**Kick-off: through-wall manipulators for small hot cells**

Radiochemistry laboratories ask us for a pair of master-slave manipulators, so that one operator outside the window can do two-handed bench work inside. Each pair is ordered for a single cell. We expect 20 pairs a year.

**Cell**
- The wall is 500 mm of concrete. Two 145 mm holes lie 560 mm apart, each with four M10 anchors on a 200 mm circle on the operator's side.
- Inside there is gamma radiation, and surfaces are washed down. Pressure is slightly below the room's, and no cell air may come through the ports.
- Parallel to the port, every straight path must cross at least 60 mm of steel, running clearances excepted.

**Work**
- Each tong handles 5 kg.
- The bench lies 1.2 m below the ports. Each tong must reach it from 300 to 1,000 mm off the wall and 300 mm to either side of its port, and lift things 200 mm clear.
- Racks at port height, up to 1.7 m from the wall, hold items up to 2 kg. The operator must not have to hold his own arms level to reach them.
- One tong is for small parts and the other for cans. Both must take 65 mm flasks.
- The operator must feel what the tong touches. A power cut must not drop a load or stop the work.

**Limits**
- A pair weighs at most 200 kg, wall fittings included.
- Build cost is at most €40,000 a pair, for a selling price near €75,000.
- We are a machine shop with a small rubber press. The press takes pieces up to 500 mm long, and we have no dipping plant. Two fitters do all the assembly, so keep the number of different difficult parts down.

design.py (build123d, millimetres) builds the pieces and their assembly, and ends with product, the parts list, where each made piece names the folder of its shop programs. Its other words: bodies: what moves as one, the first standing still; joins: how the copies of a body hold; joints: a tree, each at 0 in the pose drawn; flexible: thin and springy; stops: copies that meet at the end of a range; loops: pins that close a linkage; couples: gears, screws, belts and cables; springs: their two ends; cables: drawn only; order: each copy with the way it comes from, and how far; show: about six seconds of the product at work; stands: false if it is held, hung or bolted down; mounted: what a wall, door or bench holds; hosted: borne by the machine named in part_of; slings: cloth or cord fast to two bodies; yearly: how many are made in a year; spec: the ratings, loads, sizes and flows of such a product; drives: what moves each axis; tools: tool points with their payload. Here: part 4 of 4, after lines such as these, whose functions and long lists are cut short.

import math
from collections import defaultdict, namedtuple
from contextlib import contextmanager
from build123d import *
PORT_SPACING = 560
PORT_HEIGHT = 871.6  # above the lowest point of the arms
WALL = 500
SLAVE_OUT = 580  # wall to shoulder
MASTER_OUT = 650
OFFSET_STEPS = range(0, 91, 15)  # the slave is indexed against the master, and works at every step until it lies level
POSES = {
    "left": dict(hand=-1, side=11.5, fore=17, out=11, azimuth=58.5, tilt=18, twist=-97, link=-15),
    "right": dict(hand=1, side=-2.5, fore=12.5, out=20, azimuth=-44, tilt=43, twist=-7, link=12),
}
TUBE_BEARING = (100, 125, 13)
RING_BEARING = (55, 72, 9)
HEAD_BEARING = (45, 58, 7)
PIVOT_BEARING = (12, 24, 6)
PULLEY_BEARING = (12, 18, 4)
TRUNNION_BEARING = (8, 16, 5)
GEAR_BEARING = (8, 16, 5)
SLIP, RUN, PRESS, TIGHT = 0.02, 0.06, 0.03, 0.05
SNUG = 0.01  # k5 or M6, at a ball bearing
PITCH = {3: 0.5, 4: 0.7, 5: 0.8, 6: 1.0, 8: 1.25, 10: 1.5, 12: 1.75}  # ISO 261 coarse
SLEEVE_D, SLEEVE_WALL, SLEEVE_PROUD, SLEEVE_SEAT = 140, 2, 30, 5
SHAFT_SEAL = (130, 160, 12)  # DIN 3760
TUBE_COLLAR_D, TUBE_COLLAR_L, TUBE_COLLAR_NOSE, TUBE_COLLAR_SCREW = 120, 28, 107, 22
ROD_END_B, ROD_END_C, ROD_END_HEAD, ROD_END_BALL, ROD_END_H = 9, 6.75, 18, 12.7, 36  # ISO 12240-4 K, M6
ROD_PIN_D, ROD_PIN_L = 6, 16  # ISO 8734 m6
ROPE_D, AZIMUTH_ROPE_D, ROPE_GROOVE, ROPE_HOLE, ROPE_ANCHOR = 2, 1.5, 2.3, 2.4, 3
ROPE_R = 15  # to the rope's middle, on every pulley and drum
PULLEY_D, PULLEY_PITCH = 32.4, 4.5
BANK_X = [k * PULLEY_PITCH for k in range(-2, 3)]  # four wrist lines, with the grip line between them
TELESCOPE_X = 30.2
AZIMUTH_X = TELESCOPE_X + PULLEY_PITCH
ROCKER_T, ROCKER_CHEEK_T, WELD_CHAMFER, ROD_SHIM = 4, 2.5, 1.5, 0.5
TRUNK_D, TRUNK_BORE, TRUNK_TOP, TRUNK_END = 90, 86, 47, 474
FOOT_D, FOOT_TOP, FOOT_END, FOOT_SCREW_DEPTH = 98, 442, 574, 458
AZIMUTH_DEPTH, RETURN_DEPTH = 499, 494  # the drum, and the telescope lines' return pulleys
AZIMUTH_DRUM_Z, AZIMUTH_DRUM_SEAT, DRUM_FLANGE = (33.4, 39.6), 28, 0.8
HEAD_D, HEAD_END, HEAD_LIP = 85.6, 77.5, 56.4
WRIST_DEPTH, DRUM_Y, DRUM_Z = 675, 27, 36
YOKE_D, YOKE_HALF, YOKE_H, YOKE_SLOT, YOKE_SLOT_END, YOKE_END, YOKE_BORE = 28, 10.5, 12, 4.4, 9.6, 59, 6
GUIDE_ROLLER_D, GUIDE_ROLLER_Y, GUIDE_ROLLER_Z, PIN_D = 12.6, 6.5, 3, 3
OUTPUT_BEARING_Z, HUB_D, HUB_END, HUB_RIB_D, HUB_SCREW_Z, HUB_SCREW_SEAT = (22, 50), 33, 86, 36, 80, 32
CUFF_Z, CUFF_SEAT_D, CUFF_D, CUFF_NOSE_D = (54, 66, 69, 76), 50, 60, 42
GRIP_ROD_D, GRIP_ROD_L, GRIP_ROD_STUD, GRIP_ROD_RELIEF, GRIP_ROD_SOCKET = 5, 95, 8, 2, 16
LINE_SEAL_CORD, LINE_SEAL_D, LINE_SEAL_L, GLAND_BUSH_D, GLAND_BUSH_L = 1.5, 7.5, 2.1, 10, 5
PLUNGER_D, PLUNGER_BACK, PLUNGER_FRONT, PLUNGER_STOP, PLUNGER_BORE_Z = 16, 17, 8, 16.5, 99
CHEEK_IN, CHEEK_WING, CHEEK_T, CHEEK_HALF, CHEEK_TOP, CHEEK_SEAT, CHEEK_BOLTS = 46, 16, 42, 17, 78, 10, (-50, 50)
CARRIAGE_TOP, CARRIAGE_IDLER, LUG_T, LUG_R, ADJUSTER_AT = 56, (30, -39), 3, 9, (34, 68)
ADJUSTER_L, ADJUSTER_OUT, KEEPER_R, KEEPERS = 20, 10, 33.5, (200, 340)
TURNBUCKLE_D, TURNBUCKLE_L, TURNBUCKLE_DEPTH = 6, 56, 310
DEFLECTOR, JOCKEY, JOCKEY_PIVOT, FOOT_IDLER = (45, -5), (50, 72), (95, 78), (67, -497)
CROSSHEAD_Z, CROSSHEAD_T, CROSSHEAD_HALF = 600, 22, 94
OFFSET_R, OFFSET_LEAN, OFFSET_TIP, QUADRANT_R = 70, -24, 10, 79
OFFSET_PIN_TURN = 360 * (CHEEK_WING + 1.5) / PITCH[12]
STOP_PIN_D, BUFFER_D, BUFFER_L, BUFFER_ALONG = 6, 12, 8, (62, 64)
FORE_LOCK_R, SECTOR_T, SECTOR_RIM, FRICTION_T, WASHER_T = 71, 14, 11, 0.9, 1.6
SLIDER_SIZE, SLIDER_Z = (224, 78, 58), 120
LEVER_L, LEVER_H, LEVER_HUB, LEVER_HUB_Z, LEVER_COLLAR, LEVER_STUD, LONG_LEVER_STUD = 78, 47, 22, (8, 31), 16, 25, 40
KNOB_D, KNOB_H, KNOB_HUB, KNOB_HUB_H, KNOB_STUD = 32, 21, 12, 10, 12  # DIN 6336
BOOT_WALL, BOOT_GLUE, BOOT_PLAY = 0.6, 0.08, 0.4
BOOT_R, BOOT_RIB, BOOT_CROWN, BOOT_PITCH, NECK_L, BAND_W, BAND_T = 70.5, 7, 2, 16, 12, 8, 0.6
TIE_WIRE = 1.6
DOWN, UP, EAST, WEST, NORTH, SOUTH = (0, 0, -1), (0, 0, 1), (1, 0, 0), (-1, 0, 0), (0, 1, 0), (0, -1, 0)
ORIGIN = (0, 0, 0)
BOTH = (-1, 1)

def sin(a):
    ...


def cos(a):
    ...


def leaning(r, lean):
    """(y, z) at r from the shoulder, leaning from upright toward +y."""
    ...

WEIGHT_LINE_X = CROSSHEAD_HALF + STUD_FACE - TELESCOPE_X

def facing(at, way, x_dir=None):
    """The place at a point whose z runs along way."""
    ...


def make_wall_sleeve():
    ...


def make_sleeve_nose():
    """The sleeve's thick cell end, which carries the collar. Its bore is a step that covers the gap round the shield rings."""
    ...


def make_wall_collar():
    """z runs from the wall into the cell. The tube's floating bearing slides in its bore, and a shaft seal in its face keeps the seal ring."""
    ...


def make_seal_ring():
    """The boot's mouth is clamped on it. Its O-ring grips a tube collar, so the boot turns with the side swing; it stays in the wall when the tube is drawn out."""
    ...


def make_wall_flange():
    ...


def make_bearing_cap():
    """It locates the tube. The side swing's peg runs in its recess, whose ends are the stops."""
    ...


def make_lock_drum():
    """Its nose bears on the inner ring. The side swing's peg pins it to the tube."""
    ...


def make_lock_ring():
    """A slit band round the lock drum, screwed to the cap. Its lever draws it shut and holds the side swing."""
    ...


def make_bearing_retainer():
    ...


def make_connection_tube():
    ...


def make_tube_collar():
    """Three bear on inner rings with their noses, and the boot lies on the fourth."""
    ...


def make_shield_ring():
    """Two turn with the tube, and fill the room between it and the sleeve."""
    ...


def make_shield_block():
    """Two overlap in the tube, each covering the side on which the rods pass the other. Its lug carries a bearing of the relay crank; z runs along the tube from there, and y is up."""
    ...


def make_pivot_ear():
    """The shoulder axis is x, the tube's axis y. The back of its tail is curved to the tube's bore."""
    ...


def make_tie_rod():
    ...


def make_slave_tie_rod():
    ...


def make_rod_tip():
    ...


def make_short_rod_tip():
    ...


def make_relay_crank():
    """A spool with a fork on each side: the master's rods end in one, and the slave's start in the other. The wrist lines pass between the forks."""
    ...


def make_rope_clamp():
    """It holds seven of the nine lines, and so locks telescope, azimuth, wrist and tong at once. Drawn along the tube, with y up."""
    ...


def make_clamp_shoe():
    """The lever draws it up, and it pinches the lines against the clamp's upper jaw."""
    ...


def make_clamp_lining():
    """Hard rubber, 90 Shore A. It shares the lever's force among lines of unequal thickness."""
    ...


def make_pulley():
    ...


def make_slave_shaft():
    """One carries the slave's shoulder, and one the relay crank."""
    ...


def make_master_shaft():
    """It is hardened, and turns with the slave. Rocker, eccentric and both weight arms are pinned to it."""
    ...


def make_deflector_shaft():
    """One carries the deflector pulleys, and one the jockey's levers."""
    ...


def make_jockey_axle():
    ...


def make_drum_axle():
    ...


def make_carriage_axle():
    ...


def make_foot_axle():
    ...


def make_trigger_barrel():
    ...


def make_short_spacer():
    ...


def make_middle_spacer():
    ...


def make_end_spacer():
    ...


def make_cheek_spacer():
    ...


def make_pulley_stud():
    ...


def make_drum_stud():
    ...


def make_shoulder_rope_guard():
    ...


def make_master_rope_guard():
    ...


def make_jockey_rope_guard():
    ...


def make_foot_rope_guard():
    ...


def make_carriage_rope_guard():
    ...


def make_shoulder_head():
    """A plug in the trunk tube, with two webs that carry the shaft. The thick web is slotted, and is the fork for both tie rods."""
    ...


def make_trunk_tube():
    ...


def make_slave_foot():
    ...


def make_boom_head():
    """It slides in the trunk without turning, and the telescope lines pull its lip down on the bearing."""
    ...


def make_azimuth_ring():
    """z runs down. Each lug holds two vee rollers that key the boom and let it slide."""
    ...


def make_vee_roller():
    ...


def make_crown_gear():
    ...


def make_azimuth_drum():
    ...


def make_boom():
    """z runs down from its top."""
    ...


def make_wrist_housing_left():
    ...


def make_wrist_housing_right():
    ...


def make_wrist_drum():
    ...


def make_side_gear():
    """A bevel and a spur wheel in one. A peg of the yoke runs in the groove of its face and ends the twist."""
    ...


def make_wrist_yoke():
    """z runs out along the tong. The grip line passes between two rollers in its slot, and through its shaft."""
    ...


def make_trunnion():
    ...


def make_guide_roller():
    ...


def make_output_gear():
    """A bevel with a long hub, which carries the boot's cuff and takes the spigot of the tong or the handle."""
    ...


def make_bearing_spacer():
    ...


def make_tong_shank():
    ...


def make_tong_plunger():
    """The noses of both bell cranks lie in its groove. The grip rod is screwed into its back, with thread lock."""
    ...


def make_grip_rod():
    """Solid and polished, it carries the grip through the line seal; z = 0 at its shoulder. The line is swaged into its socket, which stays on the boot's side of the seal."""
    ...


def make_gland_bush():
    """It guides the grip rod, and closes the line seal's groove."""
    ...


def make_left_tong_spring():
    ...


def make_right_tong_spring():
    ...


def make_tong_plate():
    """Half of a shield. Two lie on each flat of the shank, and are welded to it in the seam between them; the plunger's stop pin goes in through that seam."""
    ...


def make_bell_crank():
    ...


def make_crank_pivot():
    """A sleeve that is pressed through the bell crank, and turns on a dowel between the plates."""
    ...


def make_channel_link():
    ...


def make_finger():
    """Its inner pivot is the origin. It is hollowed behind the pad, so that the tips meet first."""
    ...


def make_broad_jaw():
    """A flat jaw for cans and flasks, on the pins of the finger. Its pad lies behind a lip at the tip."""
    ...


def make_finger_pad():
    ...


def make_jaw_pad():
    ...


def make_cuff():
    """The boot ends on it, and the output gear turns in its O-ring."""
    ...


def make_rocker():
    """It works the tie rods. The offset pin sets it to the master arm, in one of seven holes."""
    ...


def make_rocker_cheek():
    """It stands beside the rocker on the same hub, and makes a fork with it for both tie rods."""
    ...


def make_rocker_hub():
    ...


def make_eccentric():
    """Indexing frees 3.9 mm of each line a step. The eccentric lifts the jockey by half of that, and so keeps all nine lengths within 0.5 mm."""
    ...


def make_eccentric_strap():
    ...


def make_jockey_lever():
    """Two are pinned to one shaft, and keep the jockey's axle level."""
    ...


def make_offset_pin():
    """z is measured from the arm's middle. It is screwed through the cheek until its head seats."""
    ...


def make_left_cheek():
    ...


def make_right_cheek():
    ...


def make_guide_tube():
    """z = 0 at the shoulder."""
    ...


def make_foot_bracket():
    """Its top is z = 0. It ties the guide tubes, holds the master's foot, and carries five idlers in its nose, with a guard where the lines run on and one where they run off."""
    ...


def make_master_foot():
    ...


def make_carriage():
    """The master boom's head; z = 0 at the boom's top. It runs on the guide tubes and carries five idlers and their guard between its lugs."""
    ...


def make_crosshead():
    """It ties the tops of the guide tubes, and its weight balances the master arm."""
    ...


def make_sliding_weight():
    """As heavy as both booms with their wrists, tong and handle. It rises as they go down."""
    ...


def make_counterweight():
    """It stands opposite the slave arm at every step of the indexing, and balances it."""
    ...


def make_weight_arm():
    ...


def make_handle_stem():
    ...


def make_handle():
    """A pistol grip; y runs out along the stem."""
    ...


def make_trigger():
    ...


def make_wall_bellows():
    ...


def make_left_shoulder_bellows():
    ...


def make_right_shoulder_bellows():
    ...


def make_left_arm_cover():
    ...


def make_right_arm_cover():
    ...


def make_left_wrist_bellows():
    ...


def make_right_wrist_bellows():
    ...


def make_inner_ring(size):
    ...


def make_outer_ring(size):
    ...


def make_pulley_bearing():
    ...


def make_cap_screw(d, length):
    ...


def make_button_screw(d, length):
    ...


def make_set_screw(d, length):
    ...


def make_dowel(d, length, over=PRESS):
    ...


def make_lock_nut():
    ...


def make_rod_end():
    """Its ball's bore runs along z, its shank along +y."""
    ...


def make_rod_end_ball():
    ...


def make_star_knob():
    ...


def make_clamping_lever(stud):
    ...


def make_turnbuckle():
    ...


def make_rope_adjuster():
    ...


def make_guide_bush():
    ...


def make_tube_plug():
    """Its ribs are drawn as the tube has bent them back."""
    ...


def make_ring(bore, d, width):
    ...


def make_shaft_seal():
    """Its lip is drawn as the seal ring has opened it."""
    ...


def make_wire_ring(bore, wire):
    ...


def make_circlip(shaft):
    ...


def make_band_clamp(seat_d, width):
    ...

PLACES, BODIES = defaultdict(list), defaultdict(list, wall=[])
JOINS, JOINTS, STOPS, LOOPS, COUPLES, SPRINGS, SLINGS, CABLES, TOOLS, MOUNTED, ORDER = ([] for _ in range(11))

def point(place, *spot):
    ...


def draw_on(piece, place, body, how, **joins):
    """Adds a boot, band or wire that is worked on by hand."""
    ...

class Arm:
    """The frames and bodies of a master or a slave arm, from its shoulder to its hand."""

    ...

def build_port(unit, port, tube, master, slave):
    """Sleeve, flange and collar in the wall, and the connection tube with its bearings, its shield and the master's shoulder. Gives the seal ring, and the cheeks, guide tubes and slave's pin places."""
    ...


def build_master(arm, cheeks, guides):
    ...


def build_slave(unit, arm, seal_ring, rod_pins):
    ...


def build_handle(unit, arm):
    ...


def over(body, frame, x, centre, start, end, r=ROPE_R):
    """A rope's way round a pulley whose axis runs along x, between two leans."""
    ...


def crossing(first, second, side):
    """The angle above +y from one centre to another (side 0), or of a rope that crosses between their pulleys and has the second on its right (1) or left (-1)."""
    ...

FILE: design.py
def rope(*legs, d=ROPE_D):
    """At each point the rope follows a straight run that starts or ends there, or else the pulley."""
    way = [spot for leg in legs for spot in leg]
    runs = [Vector(b[1]) - Vector(a[1]) for a, b in zip(way, way[1:])]
    through = []
    for k, (body, at) in enumerate(way):
        near = runs[max(k - 1, 0):k + 1]
        longest = max(near, key=lambda v: v.length)
        run = longest if longest.length > 1.2 * ROPE_R else near[0].normalized() + near[-1].normalized()
        through.append([body, at, tuple(run.normalized())])
    CABLES.append({"d": d, "finish": "stainless steel wire rope", "through": through})


def reeve(unit, master, slave, trigger_end, tong_end):
    """Nine lines of 7 x 49 stainless rope cross both shoulders on top, so a swing changes no length; the jockey takes up what indexing frees. Two more carry the sliding weight."""
    fore, tube, drums = master.pose["fore"], f"{unit} tube", (DRUM_Y, DRUM_Z)
    dip, rise = crossing((0, 0), DEFLECTOR, -1), crossing(DEFLECTOR, JOCKEY, 1)

    def through_wall(x):
        taken_up = over(f"{unit} jockey", master.pivot, x, JOCKEY, 90, -rise) + over(master("trunk"), master.pivot, x, DEFLECTOR, 180 - rise, 180 - dip)
        first, second = over(master("trunk"), master.pivot, x, (0, 0), -dip, -fore), over(slave("trunk"), slave.pivot, x, (0, 0), -fore, -90)
        return [*taken_up, *first[:-1], (tube, first[-1][1]), (tube, second[0][1]), *second[1:]]

    def doubled_back(x):
        return over(master("head"), master.head, x, CARRIAGE_IDLER, -90, 90) + over(master("trunk"), master.trunk, x, FOOT_IDLER, 270, 90) + through_wall(x)

    def through_wrist(arm, in_shaft):
        return [(arm("yoke"), point(arm.yoke, 0, 0, z)) for z in (in_shaft, GUIDE_ROLLER_Z)] + over(arm("boom"), arm.wrist, 0, drums, 142, 90)

    def off_drum(arm, x, lean):
        way = over(arm("boom"), arm.wrist, x, drums, 2 * lean, lean)
        return [(arm("left drum" if x < 0 else "right drum"), way[0][1]), *way[1:]]

    for x in BANK_X:
        if x:
            lean = 90 if abs(x) > PULLEY_PITCH else -90  # a line that leaves one drum in front meets the other behind
            rope(off_drum(master, x, lean), doubled_back(x), off_drum(slave, x, -lean)[::-1])
    rope([(f"{unit} trigger", trigger_end)], through_wrist(master, YOKE_END), doubled_back(0), through_wrist(slave, OUTPUT_BEARING_Z[0] + PIVOT_BEARING[2] / 2)[::-1], [(f"{unit} plunger", tong_end)])
    for s in BOTH:
        barrel = sum(AZIMUTH_DRUM_Z) / 2 + s * AZIMUTH_ROPE_D / 2
        ends = [[(arm("azimuth drum" if a == 180 else "trunk"), point(arm.trunk, s * ROPE_R * sin(a), y, ROPE_R * cos(a) - AZIMUTH_DEPTH)) for a in (180, 135, 90)] for arm, y in ((master, barrel), (slave, -barrel))]
        middle = through_wall(s * AZIMUTH_X)
        rope(ends[0], middle, ends[1][::-1], d=AZIMUTH_ROPE_D)
        if s > 0:
            top, run = Vector(middle[0][1]), Vector(ends[0][-1][1]) - Vector(middle[0][1])
            draw_on("Turnbuckle", facing(top + run.normalized() * TURNBUCKLE_DEPTH, run), master("trunk"), "threaded")
        rope([(master("head"), point(master.head, s * ADJUSTER_AT[0], ADJUSTER_AT[1], -CARRIAGE_TOP))], through_wall(s * TELESCOPE_X),
             over(slave("trunk"), slave.trunk, s * TELESCOPE_X, (0, -RETURN_DEPTH), 270, 90), [(slave("head"), point(slave.head, s * TELESCOPE_X, ROPE_R, -HEAD_END))])
        x = s * WEIGHT_LINE_X
        rope([(master("head"), point(master.head, x, ROPE_R, -HEAD_END))], over(master("trunk"), master.pivot, x, (0, CROSSHEAD_Z), 90, -90),
             [(master("weight"), point(master.trunk, x, -ROPE_R, SLIDER_Z + master.pose["out"]))])


def build_unit(unit):
    pose = POSES[unit]
    port = Pos(pose["hand"] * PORT_SPACING / 2, 0, PORT_HEIGHT)
    tube = port * Rot(0, -pose["side"], 0)
    master, slave = Arm(unit, "master", tube * Pos(0, WALL + MASTER_OUT, 0)), Arm(unit, "slave", tube * Pos(0, -SLAVE_OUT, 0))
    seal_ring, cheeks, guides, rod_pins = build_port(unit, port, tube, master, slave)
    build_master(master, cheeks, guides)
    tong_end = build_slave(unit, slave, seal_ring, rod_pins)
    reeve(unit, master, slave, build_handle(unit, master), tong_end)
    COUPLES.extend({"follows": slave(axis), "drive": master(axis), "ratio": 1, "cable": True} for axis in ("telescope", "azimuth drum", "tilt", "right drum"))


for unit_name in POSES:
    build_unit(unit_name)


def copies(piece, shape):
    return [place * shape for place in PLACES[piece]]


if __name__ == "__main__":
    assembly = Compound(children=[
        *copies("Wall bellows", make_wall_bellows()),  # Wall bellows
        *copies("Left shoulder bellows", make_left_shoulder_bellows()),  # Left shoulder bellows
        *copies("Right shoulder bellows", make_right_shoulder_bellows()),  # Right shoulder bellows
        *copies("Left arm cover", make_left_arm_cover()),  # Left arm cover
        *copies("Right arm cover", make_right_arm_cover()),  # Right arm cover
        *copies("Left wrist bellows", make_left_wrist_bellows()),  # Left wrist bellows
        *copies("Right wrist bellows", make_right_wrist_bellows()),  # Right wrist bellows
        *copies("Wall sleeve", make_wall_sleeve()),  # Wall sleeve
        *copies("Wall collar", make_wall_collar()),  # Wall collar
        *copies("Wall flange", make_wall_flange()),  # Wall flange
        *copies("Bearing cap", make_bearing_cap()),  # Bearing cap
        *copies("Lock drum", make_lock_drum()),  # Lock drum
        *copies("Lock ring", make_lock_ring()),  # Lock ring
        *copies("Bearing retainer", make_bearing_retainer()),  # Bearing retainer
        *copies("Connection tube", make_connection_tube()),  # Connection tube
        *copies("Tube collar", make_tube_collar()),  # Tube collar
        *copies("Pivot ear", make_pivot_ear()),  # Pivot ear
        *copies("Tie rod", make_tie_rod()),  # Tie rod
        *copies("Rod tip", make_rod_tip()),  # Rod tip
        *copies("Rope clamp", make_rope_clamp()),  # Rope clamp
        *copies("Clamp shoe", make_clamp_shoe()),  # Clamp shoe
        *copies("Clamp lining", make_clamp_lining()),  # Clamp lining
        *copies("Pulley", make_pulley()),  # Pulley
        *copies("Slave shaft", make_slave_shaft()),  # Slave shaft
        *copies("Master shaft", make_master_shaft()),  # Master shaft
        *copies("Drum axle", make_drum_axle()),  # Drum axle
        *copies("Carriage axle", make_carriage_axle()),  # Carriage axle
        *copies("Foot axle", make_foot_axle()),  # Foot axle
        *copies("Trigger barrel", make_trigger_barrel()),  # Trigger barrel
        *copies("Short spacer", make_short_spacer()),  # Short spacer
        *copies("Middle spacer", make_middle_spacer()),  # Middle spacer
        *copies("End spacer", make_end_spacer()),  # End spacer
        *copies("Cheek spacer", make_cheek_spacer()),  # Cheek spacer
        *copies("Pulley stud", make_pulley_stud()),  # Pulley stud
        *copies("Drum stud", make_drum_stud()),  # Drum stud
        *copies("Shoulder rope guard", make_shoulder_rope_guard()),  # Shoulder rope guard
        *copies("Master rope guard", make_master_rope_guard()),  # Master rope guard
        *copies("Shoulder head", make_shoulder_head()),  # Shoulder head
        *copies("Trunk tube", make_trunk_tube()),  # Trunk tube
        *copies("Slave foot", make_slave_foot()),  # Slave foot
        *copies("Boom head", make_boom_head()),  # Boom head
        *copies("Azimuth ring", make_azimuth_ring()),  # Azimuth ring
        *copies("Vee roller", make_vee_roller()),  # Vee roller
        *copies("Crown gear", make_crown_gear()),  # Crown gear
        *copies("Azimuth drum", make_azimuth_drum()),  # Azimuth drum
        *copies("Boom", make_boom()),  # Boom
        *copies("Wrist housing left", make_wrist_housing_left()),  # Wrist housing left
        *copies("Wrist housing right", make_wrist_housing_right()),  # Wrist housing right
        *copies("Wrist drum", make_wrist_drum()),  # Wrist drum
        *copies("Side gear", make_side_gear()),  # Side gear
        *copies("Wrist yoke", make_wrist_yoke()),  # Wrist yoke
        *copies("Trunnion", make_trunnion()),  # Trunnion
        *copies("Guide roller", make_guide_roller()),  # Guide roller
        *copies("Output gear", make_output_gear()),  # Output gear
        *copies("Bearing spacer", make_bearing_spacer()),  # Bearing spacer
        *copies("Tong shank", make_tong_shank()),  # Tong shank
        *copies("Tong plunger", make_tong_plunger()),  # Tong plunger
        *copies("Left tong spring", make_left_tong_spring()),  # Left tong spring
        *copies("Right tong spring", make_right_tong_spring()),  # Right tong spring
        *copies("Tong plate", make_tong_plate()),  # Tong plate
        *copies("Bell crank", make_bell_crank()),  # Bell crank
        *copies("Crank pivot", make_crank_pivot()),  # Crank pivot
        *copies("Channel link", make_channel_link()),  # Channel link
        *copies("Finger", make_finger()),  # Finger
        *copies("Finger pad", make_finger_pad()),  # Finger pad
        *copies("Cuff", make_cuff()),  # Cuff
        *copies("Rocker", make_rocker()),  # Rocker
        *copies("Offset pin", make_offset_pin()),  # Offset pin
        *copies("Left cheek", make_left_cheek()),  # Left cheek
        *copies("Right cheek", make_right_cheek()),  # Right cheek
        *copies("Guide tube", make_guide_tube()),  # Guide tube
        *copies("Foot bracket", make_foot_bracket()),  # Foot bracket
        *copies("Master foot", make_master_foot()),  # Master foot
        *copies("Carriage", make_carriage()),  # Carriage
        *copies("Crosshead", make_crosshead()),  # Crosshead
        *copies("Sliding weight", make_sliding_weight()),  # Sliding weight
        *copies("Counterweight", make_counterweight()),  # Counterweight
        *copies("Handle stem", make_handle_stem()),  # Handle stem
        *copies("Handle", make_handle()),  # Handle
        *copies("Trigger", make_trigger()),  # Trigger
        *copies("Seal ring", make_seal_ring()),  # Seal ring
        *copies("Rocker hub", make_rocker_hub()),  # Rocker hub
        *copies("Eccentric", make_eccentric()),  # Eccentric
        *copies("Eccentric strap", make_eccentric_strap()),  # Eccentric strap
        *copies("Jockey lever", make_jockey_lever()),  # Jockey lever
        *copies("Jockey axle", make_jockey_axle()),  # Jockey axle
        *copies("Jockey rope guard", make_jockey_rope_guard()),  # Jockey rope guard
        *copies("Deflector shaft", make_deflector_shaft()),  # Deflector shaft
        *copies("Weight arm", make_weight_arm()),  # Weight arm
        *copies("Broad jaw", make_broad_jaw()),  # Broad jaw
        *copies("Jaw pad", make_jaw_pad()),  # Jaw pad
        *copies("Sleeve nose", make_sleeve_nose()),  # Sleeve nose
        *copies("Shield ring", make_shield_ring()),  # Shield ring
        *copies("Shield block", make_shield_block()),  # Shield block
        *copies("Slave tie rod", make_slave_tie_rod()),  # Slave tie rod
        *copies("Short rod tip", make_short_rod_tip()),  # Short rod tip
        *copies("Relay crank", make_relay_crank()),  # Relay crank
        *copies("Rocker cheek", make_rocker_cheek()),  # Rocker cheek
        *copies("Grip rod", make_grip_rod()),  # Grip rod
        *copies("Gland bush", make_gland_bush()),  # Gland bush
        *copies("Foot rope guard", make_foot_rope_guard()),  # Foot rope guard
        *copies("Carriage rope guard", make_carriage_rope_guard()),  # Carriage rope guard
        *copies("Tube bearing inner ring", make_inner_ring(TUBE_BEARING)),  # Tube bearing inner ring
        *copies("Tube bearing outer ring", make_outer_ring(TUBE_BEARING)),  # Tube bearing outer ring
        *copies("Azimuth bearing inner ring", make_inner_ring(RING_BEARING)),  # Azimuth bearing inner ring
        *copies("Azimuth bearing outer ring", make_outer_ring(RING_BEARING)),  # Azimuth bearing outer ring
        *copies("Head bearing inner ring", make_inner_ring(HEAD_BEARING)),  # Head bearing inner ring
        *copies("Head bearing outer ring", make_outer_ring(HEAD_BEARING)),  # Head bearing outer ring
        *copies("Pivot bearing inner ring", make_inner_ring(PIVOT_BEARING)),  # Pivot bearing inner ring
        *copies("Pivot bearing outer ring", make_outer_ring(PIVOT_BEARING)),  # Pivot bearing outer ring
        *copies("Trunnion bearing inner ring", make_inner_ring(TRUNNION_BEARING)),  # Trunnion bearing inner ring
        *copies("Trunnion bearing outer ring", make_outer_ring(TRUNNION_BEARING)),  # Trunnion bearing outer ring
        *copies("Side gear bearing inner ring", make_inner_ring(GEAR_BEARING)),  # Side gear bearing inner ring
        *copies("Side gear bearing outer ring", make_outer_ring(GEAR_BEARING)),  # Side gear bearing outer ring
        *copies("Pulley bearing", make_pulley_bearing()),  # Pulley bearing
        *copies("Cap screw M4x35", make_cap_screw(4, 35)),  # Cap screw M4x35
        *copies("Cap screw M6x30", make_cap_screw(6, 30)),  # Cap screw M6x30
        *copies("Cap screw M6x35", make_cap_screw(6, 35)),  # Cap screw M6x35
        *copies("Cap screw M6x40", make_cap_screw(6, 40)),  # Cap screw M6x40
        *copies("Cap screw M6x45", make_cap_screw(6, 45)),  # Cap screw M6x45
        *copies("Cap screw M10x30", make_cap_screw(10, 30)),  # Cap screw M10x30
        *copies("Wall anchor screw", make_cap_screw(10, 50)),  # Wall anchor screw
        *copies("Button screw M4x8, thread lock", make_button_screw(4, 8)),  # Button screw M4x8, thread lock
        *copies("Button screw M4x16", make_button_screw(4, 16)),  # Button screw M4x16
        *copies("Button screw M8x12", make_button_screw(8, 12)),  # Button screw M8x12
        *copies("Set screw M4x6, thread lock", make_set_screw(4, 6)),  # Set screw M4x6, thread lock
        *copies("Set screw M5x10", make_set_screw(5, 10)),  # Set screw M5x10
        *copies("Set screw M8x16", make_set_screw(8, 16)),  # Set screw M8x16
        *copies("Dowel 3x10", make_dowel(3, 10)),  # Dowel 3x10
        *copies("Dowel 3x20", make_dowel(3, 20)),  # Dowel 3x20
        *copies("Dowel 3x26", make_dowel(3, 26)),  # Dowel 3x26
        *copies("Dowel 3x30", make_dowel(3, 30)),  # Dowel 3x30
        *copies("Dowel 4x12", make_dowel(4, 12)),  # Dowel 4x12
        *copies("Dowel 4x16", make_dowel(4, 16)),  # Dowel 4x16
        *copies("Dowel 4x20", make_dowel(4, 20)),  # Dowel 4x20
        *copies("Dowel 4x24", make_dowel(4, 24)),  # Dowel 4x24
        *copies("Dowel 5x18", make_dowel(5, 18)),  # Dowel 5x18
        *copies("Dowel 6x16", make_dowel(ROD_PIN_D, ROD_PIN_L, SNUG)),  # Dowel 6x16
        *copies("Dowel 6x24", make_dowel(6, 24)),  # Dowel 6x24
        *copies("Dowel 6x50", make_dowel(6, 50)),  # Dowel 6x50
        *copies("Dowel 10x22", make_dowel(10, 22)),  # Dowel 10x22
        *copies("Dowel 10x90", make_dowel(10, 90)),  # Dowel 10x90
        *copies("Lock nut", make_lock_nut()),  # Lock nut
        *copies("Rod end", make_rod_end()),  # Rod end
        *copies("Rod end ball", make_rod_end_ball()),  # Rod end ball
        *copies("Clamping lever", make_clamping_lever(LEVER_STUD)),  # Clamping lever
        *copies("Long clamping lever", make_clamping_lever(LONG_LEVER_STUD)),  # Long clamping lever
        *copies("Star knob", make_star_knob()),  # Star knob
        *copies("Washer M8", make_ring(8.4, 16, WASHER_T)),  # Washer M8
        *copies("Keeper washer", make_ring(4.3, 12, 1)),  # Keeper washer
        *copies("Friction washer", make_ring(8.4, 20, FRICTION_T)),  # Friction washer
        *copies("Turnbuckle", make_turnbuckle()),  # Turnbuckle
        *copies("Rope adjuster", make_rope_adjuster()),  # Rope adjuster
        *copies("Guide bush", make_guide_bush()),  # Guide bush
        *copies("Tube plug", make_tube_plug()),  # Tube plug
        *copies("Shim ring", make_ring(8, 10, 0.5)),  # Shim ring
        *copies("Rod end shim", make_ring(6.1, 12, ROD_SHIM)),  # Rod end shim
        *copies("Circlip 12", make_circlip(12)),  # Circlip 12
        *copies("Circlip 45", make_circlip(45)),  # Circlip 45
        *copies("Rubber buffer", make_ring(STOP_PIN_D + 0.1, BUFFER_D, BUFFER_L)),  # Rubber buffer
        *copies("Shoe return ring", make_wire_ring(8, 3)),  # Shoe return ring
        *copies("Collar O-ring", make_wire_ring(SLEEVE_D, 3)),  # Collar O-ring
        *copies("Seal ring O-ring", make_wire_ring(TUBE_COLLAR_D, 3)),  # Seal ring O-ring
        *copies("Shaft seal", make_shaft_seal()),  # Shaft seal
        *copies("Spigot O-ring", make_wire_ring(20, 2)),  # Spigot O-ring

        *copies("Line seal", make_wire_ring(GRIP_ROD_D, LINE_SEAL_CORD)),  # Line seal
        *copies("Cuff O-ring", make_wire_ring(HUB_D, 2)),  # Cuff O-ring
        *copies("Band clamp 130", make_band_clamp(SHAFT_SEAL[0], BAND_W)),  # Band clamp 130
        *copies("Band clamp 50", make_band_clamp(CUFF_SEAT_D, BAND_W)),  # Band clamp 50
        *copies("Left cover tie", make_wire_ring(FOOT_D - PRESS + 2 * BOOT_WALL, TIE_WIRE)),  # Left cover tie
        *copies("Right cover tie", make_wire_ring(TRUNK_D - PRESS + 2 * BOOT_WALL, TIE_WIRE)),  # Right cover tie
    ])


def stainless(name, grams, **words):
    return {"bought": name, "material": "stainless steel", "finish": "stainless steel", "grams": grams, **words}


def bearing_entry(number, size, grams):
    return stainless(f"ball bearing {number}, {size[0]} x {size[1]} x {size[2]}", grams)


def male_thread(d, start, end):
    return {"male": True, "d": d, "pitch": PITCH[d], "from": start, "to": end}


def dowel_entry(d, length):
    return {"bought": f"hardened dowel pin {d} x {length}, {PRESS} oversize, stainless C1", "material": "hardened stainless steel 420, 50 HRC", "finish": "stainless steel",
            "grams": round(0.006 * d * d * length, 1)}


def lever_entry(stud):
    return {"bought": f"adjustable clamping lever M8 x {stud}, lever {LEVER_L} mm, zinc", "material": "steel stud, zinc die-cast lever", "finish": "black powder coat", "grams": round(128 + stud / 3),
            "threads": [male_thread(8, ORIGIN, (0, 0, -stud))]}


def both(seconds, offset=(0, 0), **moves):
    names = dict(side="side swing", fore="fore swing", grip="grip", offset="offset", pin="offset pin")
    return {"move": {f"{unit} {names.get(axis, 'master ' + axis)}": values[k] for axis, values in dict(moves, offset=offset).items() for k, unit in enumerate(POSES)}, "seconds": seconds}


INDEXED, PIN_OUT = [OFFSET_STEPS[2]] * 2, [OFFSET_PIN_TURN / 2] * 2


product = {
    "name": "Pair of master-slave hot cell manipulators",
    "yearly": 20,
    # The 420 bar is bought quenched and tempered to 800 MPa; master shaft and offset pin are hardened further. Screws are A4-80.
    "pieces": {
        "Wall bellows": {"folder": "wall_bellows", "material": "silicone", "finish": "#d9d9d4 plastic", "flexible": True},
        "Left shoulder bellows": {"folder": "left_shoulder_bellows", "material": "silicone", "finish": "#d9d9d4 plastic", "flexible": True},
        "Right shoulder bellows": {"folder": "right_shoulder_bellows", "material": "silicone", "finish": "#d9d9d4 plastic", "flexible": True},
        "Left arm cover": {"folder": "left_arm_cover", "material": "silicone", "finish": "clear", "flexible": True},
        "Right arm cover": {"folder": "right_arm_cover", "material": "silicone", "finish": "clear", "flexible": True},
        "Left wrist bellows": {"folder": "left_wrist_bellows", "material": "silicone", "finish": "#ecece8 plastic", "flexible": True},
        "Right wrist bellows": {"folder": "right_wrist_bellows", "material": "silicone", "finish": "#ecece8 plastic", "flexible": True},
        "Wall sleeve": {"folder": "wall_sleeve", "material": "stainless steel 304", "finish": "stainless steel"},
        "Wall collar": {"folder": "wall_collar", "material": "mild steel S235", "finish": "dark grey paint"},
        "Wall flange": {"folder": "wall_flange", "material": "stainless steel 304", "finish": "stainless steel"},
        "Bearing cap": {"folder": "bearing_cap", "material": "aluminium 7075-T6", "finish": "black anodised aluminium"},
        "Lock drum": {"folder": "lock_drum", "material": "stainless steel 303", "finish": "stainless steel"},
        "Lock ring": {"folder": "lock_ring", "material": "aluminium 7075-T6", "finish": "black anodised aluminium"},
        "Bearing retainer": {"folder": "bearing_retainer", "material": "stainless steel 304", "finish": "stainless steel"},
        "Connection tube": {"folder": "connection_tube", "material": "stainless steel 304", "finish": "stainless steel"},
        "Tube collar": {"folder": "tube_collar", "material": "aluminium 6061-T6", "finish": "anodised aluminium"},
        "Pivot ear": {"folder": "pivot_ear", "material": "aluminium 7075-T6", "finish": "black anodised aluminium"},
        "Tie rod": {"folder": "tie_rod", "material": "stainless steel 304", "finish": "stainless steel"},
        "Rod tip": {"folder": "rod_tip", "material": "stainless steel 304", "finish": "stainless steel"},
        "Rope clamp": {"folder": "rope_clamp", "material": "aluminium 7075-T6", "finish": "black anodised aluminium"},
        "Clamp shoe": {"folder": "clamp_shoe", "material": "brass C360", "finish": "brass"},
        "Clamp lining": {"folder": "clamp_lining", "material": "rubber NBR", "finish": "black rubber"},
        "Pulley": {"folder": "pulley", "material": "aluminium 6061-T6", "finish": "anodised aluminium"},
        "Slave shaft": {"folder": "slave_shaft", "material": "stainless steel 420", "finish": "stainless steel"},
        "Master shaft": {"folder": "master_shaft", "material": "stainless steel 420", "finish": "stainless steel"},
        "Drum axle": {"folder": "drum_axle", "material": "stainless steel 420", "finish": "stainless steel"},
        "Carriage axle": {"folder": "carriage_axle", "material": "stainless steel 420", "finish": "stainless steel"},
        "Foot axle": {"folder": "foot_axle", "material": "stainless steel 420", "finish": "stainless steel"},
        "Trigger barrel": {"folder": "trigger_barrel", "material": "stainless steel 420", "finish": "stainless steel"},
        "Short spacer": {"folder": "short_spacer", "material": "stainless steel 303", "finish": "stainless steel"},
        "Middle spacer": {"folder": "middle_spacer", "material": "stainless steel 303", "finish": "stainless steel"},
        "End spacer": {"folder": "end_spacer", "material": "stainless steel 303", "finish": "stainless steel"},
        "Cheek spacer": {"folder": "cheek_spacer", "material": "stainless steel 303", "finish": "stainless steel"},
        "Pulley stud": {"folder": "pulley_stud", "material": "stainless steel 303", "finish": "stainless steel"},
        "Drum stud": {"folder": "drum_stud", "material": "stainless steel 303", "finish": "stainless steel"},
        "Shoulder rope guard": {"folder": "shoulder_rope_guard", "material": "stainless steel 304", "finish": "stainless steel"},
        "Master rope guard": {"folder": "master_rope_guard", "material": "stainless steel 304", "finish": "stainless steel"},
        "Shoulder head": {"folder": "shoulder_head", "material": "aluminium 7075-T6", "finish": "anodised aluminium"},
        "Trunk tube": {"folder": "trunk_tube", "material": "aluminium 6061-T6", "finish": "anodised aluminium"},
        "Slave foot": {"folder": "slave_foot", "material": "aluminium 6061-T6", "finish": "anodised aluminium"},
        "Boom head": {"folder": "boom_head", "material": "acetal (POM)", "finish": "white plastic"},
        "Azimuth ring": {"folder": "azimuth_ring", "material": "aluminium 7075-T6", "finish": "anodised aluminium"},
        "Vee roller": {"folder": "vee_roller", "material": "phosphor bronze", "finish": "bronze"},
        "Crown gear": {"folder": "crown_gear", "material": "stainless steel 303", "finish": "stainless steel"},
        "Azimuth drum": {"folder": "azimuth_drum", "material": "phosphor bronze", "finish": "bronze"},
        "Boom": {"folder": "boom", "material": "aluminium 6061-T6", "finish": "anodised aluminium"},
        "Wrist housing left": {"folder": "wrist_housing_left", "material": "aluminium 6061-T6", "finish": "black anodised aluminium"},
        "Wrist housing right": {"folder": "wrist_housing_right", "material": "aluminium 6061-T6", "finish": "black anodised aluminium"},
        "Wrist drum": {"folder": "wrist_drum", "material": "phosphor bronze", "finish": "bronze"},
        "Side gear": {"folder": "side_gear", "material": "stainless steel 420", "finish": "stainless steel"},
        "Wrist yoke": {"folder": "wrist_yoke", "material": "stainless steel 420", "finish": "stainless steel"},
        "Trunnion": {"folder": "trunnion", "material": "stainless steel 420", "finish": "stainless steel"},
        "Guide roller": {"folder": "guide_roller", "material": "phosphor bronze", "finish": "bronze"},
        "Output gear": {"folder": "output_gear", "material": "stainless steel 420", "finish": "stainless steel"},
        "Bearing spacer": {"folder": "bearing_spacer", "material": "stainless steel 303", "finish": "stainless steel"},
        "Tong shank": {"folder": "tong_shank", "material": "stainless steel 304", "finish": "stainless steel"},
        "Tong plunger": {"folder": "tong_plunger", "material": "phosphor bronze", "finish": "bronze", "threads": [{**male_thread(4, (0, 0, -PLUNGER_BACK), (0, 0, GRIP_ROD_STUD - PLUNGER_BACK)), "male": False}]},
        "Left tong spring": {"folder": "left_tong_spring", "material": "stainless steel 304", "finish": "stainless steel"},
        "Right tong spring": {"folder": "right_tong_spring", "material": "stainless steel 304", "finish": "stainless steel"},
        "Tong plate": {"folder": "tong_plate", "material": "stainless steel 304", "finish": "stainless steel"},
        "Bell crank": {"folder": "bell_crank", "material": "stainless steel 303", "finish": "stainless steel"},
        "Crank pivot": {"folder": "crank_pivot", "material": "phosphor bronze", "finish": "bronze"},
        "Channel link": {"folder": "channel_link", "material": "stainless steel 304", "finish": "stainless steel"},
        "Finger": {"folder": "finger", "material": "stainless steel 303", "finish": "stainless steel"},
        "Finger pad": {"folder": "finger_pad", "material": "rubber EPDM", "finish": "black rubber"},
        "Cuff": {"folder": "cuff", "material": "acetal (POM)", "finish": "black plastic"},
        "Rocker": {"folder": "rocker", "material": "stainless steel 304", "finish": "stainless steel"},
        "Offset pin": {"folder": "offset_pin", "material": "stainless steel 420", "finish": "stainless steel", "threads": [male_thread(12, (0, 0, CHEEK_IN), (0, 0, CHEEK_IN + CHEEK_WING - 4))]},
        "Left cheek": {"folder": "left_cheek", "material": "aluminium 7075-T6", "finish": "black anodised aluminium"},
        "Right cheek": {"folder": "right_cheek", "material": "aluminium 7075-T6", "finish": "black anodised aluminium", "threads": [{**male_thread(12, *((x, *leaning(OFFSET_R, OFFSET_LEAN)) for x in (0, CHEEK_WING))), "male": False}]},
        "Guide tube": {"folder": "guide_tube", "material": "stainless steel 304", "finish": "stainless steel"},
        "Foot bracket": {"folder": "foot_bracket", "material": "aluminium 6061-T6", "finish": "black anodised aluminium"},
        "Master foot": {"folder": "master_foot", "material": "aluminium 6061-T6", "finish": "black anodised aluminium"},
        "Carriage": {"folder": "carriage", "material": "aluminium 7075-T6", "finish": "black anodised aluminium"},
        "Crosshead": {"folder": "crosshead", "material": "mild steel S235", "finish": "dark grey paint"},
        "Sliding weight": {"folder": "sliding_weight", "material": "mild steel S235", "finish": "dark grey paint"},
        "Counterweight": {"folder": "counterweight", "material": "mild steel S235", "finish": "dark grey paint"},
        "Handle stem": {"folder": "handle_stem", "material": "stainless steel 303", "finish": "stainless steel"},
        "Handle": {"folder": "handle", "material": "aluminium 6061-T6", "finish": "black anodised aluminium"},
        "Trigger": {"folder": "trigger", "material": "stainless steel 304", "finish": "stainless steel"},
        "Seal ring": {"folder": "seal_ring", "material": "aluminium 6061-T6", "finish": "black anodised aluminium"},
        "Rocker hub": {"folder": "rocker_hub", "material": "stainless steel 304", "finish": "stainless steel"},
        "Eccentric": {"folder": "eccentric", "material": "stainless steel 303", "finish": "stainless steel"},
        "Eccentric strap": {"folder": "eccentric_strap", "material": "phosphor bronze", "finish": "bronze"},
        "Jockey lever": {"folder": "jockey_lever", "material": "stainless steel 304", "finish": "stainless steel"},
        "Jockey axle": {"folder": "jockey_axle", "material": "stainless steel 420", "finish": "stainless steel"},
        "Jockey rope guard": {"folder": "jockey_rope_guard", "material": "stainless steel 304", "finish": "stainless steel"},
        "Deflector shaft": {"folder": "deflector_shaft", "material": "stainless steel 420", "finish": "stainless steel"},
        "Weight arm": {"folder": "weight_arm", "material": "mild steel S235", "finish": "dark grey paint"},
        "Broad jaw": {"folder": "broad_jaw", "material": "stainless steel 303", "finish": "stainless steel"},
        "Jaw pad": {"folder": "jaw_pad", "material": "rubber EPDM", "finish": "black rubber"},
        "Sleeve nose": {"folder": "sleeve_nose", "material": "stainless steel 304", "finish": "stainless steel"},
        "Shield ring": {"folder": "shield_ring", "material": "mild steel S235", "finish": "dark grey paint"},
        "Shield block": {"folder": "shield_block", "material": "mild steel S235", "finish": "dark grey paint"},
        "Slave tie rod": {"folder": "slave_tie_rod", "material": "stainless steel 304", "finish": "stainless steel"},
        "Short rod tip": {"folder": "short_rod_tip", "material": "stainless steel 304", "finish": "stainless steel"},
        "Relay crank": {"folder": "relay_crank", "material": "aluminium 7075-T6", "finish": "anodised aluminium"},
        "Rocker cheek": {"folder": "rocker_cheek", "material": "stainless steel 304", "finish": "stainless steel"},
        "Grip rod": {"folder": "grip_rod", "material": "stainless steel 316", "finish": "stainless steel", "threads": [male_thread(4, (0, 0, GRIP_ROD_RELIEF), (0, 0, GRIP_ROD_STUD))]},
        "Gland bush": {"folder": "gland_bush", "material": "phosphor bronze", "finish": "bronze"},
        "Foot rope guard": {"folder": "foot_rope_guard", "material": "stainless steel 304", "finish": "stainless steel"},
        "Carriage rope guard": {"folder": "carriage_rope_guard", "material": "stainless steel 304", "finish": "stainless steel"},
        "Tube bearing inner ring": bearing_entry("61820", TUBE_BEARING, 124),
        "Tube bearing outer ring": bearing_entry("61820", TUBE_BEARING, 186),
        "Azimuth bearing inner ring": bearing_entry("61811", RING_BEARING, 33.2),
        "Azimuth bearing outer ring": bearing_entry("61811", RING_BEARING, 49.8),
        "Head bearing inner ring": bearing_entry("61809", HEAD_BEARING, 16),
        "Head bearing outer ring": bearing_entry("61809", HEAD_BEARING, 24),
        "Pivot bearing inner ring": {"bought": "BEARING 6901"},
        "Pivot bearing outer ring": {"bought": "BEARING 6901"},
        "Trunnion bearing inner ring": {"bought": "BEARING 688"},
        "Trunnion bearing outer ring": {"bought": "BEARING 688"},
        "Side gear bearing inner ring": {"bought": "BEARING 688"},
        "Side gear bearing outer ring": {"bought": "BEARING 688"},
        "Pulley bearing": bearing_entry("61701 with two 0.25 shim rings", PULLEY_BEARING, 3.2),
        "Cap screw M4x35": {"bought": "ISO4762 M4x35", "finish": "stainless steel"},
        "Cap screw M6x30": {"bought": "ISO4762 M6x30", "finish": "stainless steel"},
        "Cap screw M6x35": {"bought": "ISO4762 M6x35", "finish": "stainless steel"},
        "Cap screw M6x40": {"bought": "ISO4762 M6x40", "finish": "stainless steel"},
        "Cap screw M6x45": {"bought": "ISO4762 M6x45", "finish": "stainless steel"},
        "Cap screw M10x30": {"bought": "ISO4762 M10x30", "finish": "stainless steel"},
        "Wall anchor screw": {"bought": "ISO4762 M10x50", "finish": "stainless steel", "hosted": True},
        "Button screw M4x8, thread lock": {"bought": "ISO7380 M4x8", "finish": "stainless steel"},
        "Button screw M4x16": {"bought": "ISO7380 M4x16", "finish": "stainless steel"},
        "Button screw M8x12": {"bought": "ISO7380 M8x12", "finish": "stainless steel"},
        "Set screw M4x6, thread lock": {"bought": "ISO4026 M4x6", "finish": "stainless steel"},
        "Set screw M5x10": {"bought": "ISO4026 M5x10", "finish": "stainless steel"},
        "Set screw M8x16": {"bought": "ISO4026 M8x16", "finish": "stainless steel"},
        "Dowel 3x10": dowel_entry(3, 10),
        "Dowel 3x20": dowel_entry(3, 20),
        "Dowel 3x26": dowel_entry(3, 26),
        "Dowel 3x30": dowel_entry(3, 30),
        "Dowel 4x12": dowel_entry(4, 12),
        "Dowel 4x16": dowel_entry(4, 16),
        "Dowel 4x20": dowel_entry(4, 20),
        "Dowel 4x24": dowel_entry(4, 24),
        "Dowel 5x18": dowel_entry(5, 18),
        "Dowel 6x16": {**dowel_entry(ROD_PIN_D, ROD_PIN_L), "bought": "hardened dowel pin 6 m6 x 16, stainless C1, ISO 8734"},
        "Dowel 6x24": dowel_entry(6, 24),
        "Dowel 6x50": dowel_entry(6, 50),
        "Dowel 10x22": dowel_entry(10, 22),
        "Dowel 10x90": dowel_entry(10, 90),
        "Lock nut": stainless("small-pattern nut M6, 8 across flats", 0.9, threads=[{**male_thread(6, ORIGIN, (0, 0, 4)), "male": False}]),
        "Rod end": stainless("male rod end M6, ISO 12240-4 K, bore 6", 16, threads=[male_thread(6, (0, 14, 0), (0, ROD_END_H, 0))]),
        "Rod end ball": stainless("male rod end M6, ISO 12240-4 K, bore 6", 5.4),
        "Clamping lever": lever_entry(LEVER_STUD),
        "Long clamping lever": lever_entry(LONG_LEVER_STUD),
        "Star knob": {"bought": "star knob 32, M6x12 stud, DIN 6336", "material": "pa6, glass-filled", "finish": "black plastic", "grams": 14.8, "threads": [male_thread(6, ORIGIN, (0, 0, -KNOB_STUD))]},
        "Washer M8": {"bought": "ISO7089 M8", "finish": "stainless steel"},
        "Keeper washer": stainless("large washer ISO7093 M4, 12 x 1", 0.8),
        "Friction washer": {"bought": "friction washer of brake lining, 8.4 x 20 x 0.9", "material": "phenolic laminate", "finish": "brown plastic", "grams": 0.4},
        "Turnbuckle": stainless("turnbuckle M3 with swaged ends, for 1.5 mm rope", 7),
        "Rope adjuster": stainless("hollow rope adjusting screw M5 x 20, with locking patch", 3.5, threads=[male_thread(5, ORIGIN, (0, 0, -ADJUSTER_L))]),
        "Guide bush": {"bought": "dry-running polymer liner with collar, for a 25 shaft, in a 28 bore", "material": "acetal (POM)", "finish": "dark grey plastic", "grams": 4.5},
        "Tube plug": {"bought": "tube end plug or cap, plug for tube dia. 25 x 1-2.5", "material": "polyethylene", "finish": "black plastic", "grams": 2.9},
        "Shim ring": stainless("shim ring 8 x 10 x 0.5", 0.1),
        "Rod end shim": stainless("shim ring 6 x 12 x 0.5", 0.3),
        "Circlip 12": stainless("shaft circlip DIN 471 12 x 1", 0.5, flexible=True),
        "Circlip 45": stainless("shaft circlip DIN 471 45 x 1.75", 7.2, flexible=True),
        "Rubber buffer": {"bought": "polyurethane sleeve 6 x 12 x 8, 90 Shore A", "material": "polyurethane rubber", "finish": "black rubber", "grams": 0.8},
        "Shoe return ring": {"bought": "ORING 8x3"},
        "Collar O-ring": {"bought": "ORING 140x3"},
        "Seal ring O-ring": {"bought": "ORING 120x3"},
        "Shaft seal": {"bought": "rotary shaft seal DIN 3760 A 130 x 160 x 12", "material": "rubber NBR", "finish": "black rubber", "grams": 105},
        "Spigot O-ring": {"bought": "ORING 20x2"},
        "Line seal": {"bought": "ORING 5x1.5"},
        "Cuff O-ring": {"bought": "ORING 33x2"},
        "Band clamp 130": stainless("hose clip, band 8 x 0.6, for 131 mm", 17, flexible=True),
        "Band clamp 50": stainless("hose clip, band 8 x 0.6, for 51 mm", 7, flexible=True),
        "Left cover tie": stainless("soft tie wire 1.6 mm", 5, flexible=True),
        "Right cover tie": stainless("soft tie wire 1.6 mm", 5, flexible=True),
    },
    "bodies": BODIES,
    "joins": JOINS,
    "joints": JOINTS,
    "stops": STOPS,
    "loops": LOOPS,
    "couples": COUPLES,
    "springs": SPRINGS,
    "slings": SLINGS,
    # The operator's hands are the only power: there is no supply, motor, sensor or board. The cables are the drive ropes.
    "drives": [],
    "cables": CABLES,
    "tools": TOOLS,
    "order": ORDER,
    "show": [
        both(1.3, side=(-21, 12), fore=(-30, -24), azimuth=(-45, 40), grip=(-30, -9)),
        both(1.1, telescope=(230, 220), tilt=(-12, -20)),
        both(0.6, grip=(-6, 2), pin=PIN_OUT),
        both(1, INDEXED, telescope=(70, 64)),
        both(1.3, INDEXED, pin=(0, 0), side=(-16, 7), fore=(-27, -22.5), tilt=(77, 52), azimuth=(31, -46)),
        both(1.1, INDEXED, twist=(0, 180)),
        both(0.3, INDEXED, pin=PIN_OUT),
        both(1.2, side=(0, 0), fore=(0, 0), telescope=(0, 0), azimuth=(0, 0), tilt=(0, 0), twist=(0, 0), grip=(0, 0)),
        both(0.3, pin=(0, 0)),
    ],
    "stands": False,
    "mounted": MOUNTED,
    "spec": {"grams": 140000,  # an estimate: 50 kg a unit, and 20 kg for each wall port
             "loads": [{"on": tool["on"], "at": tool["at"], "newtons": 10 * tool["payload_kg"], "way": DOWN} for tool in TOOLS]},
}
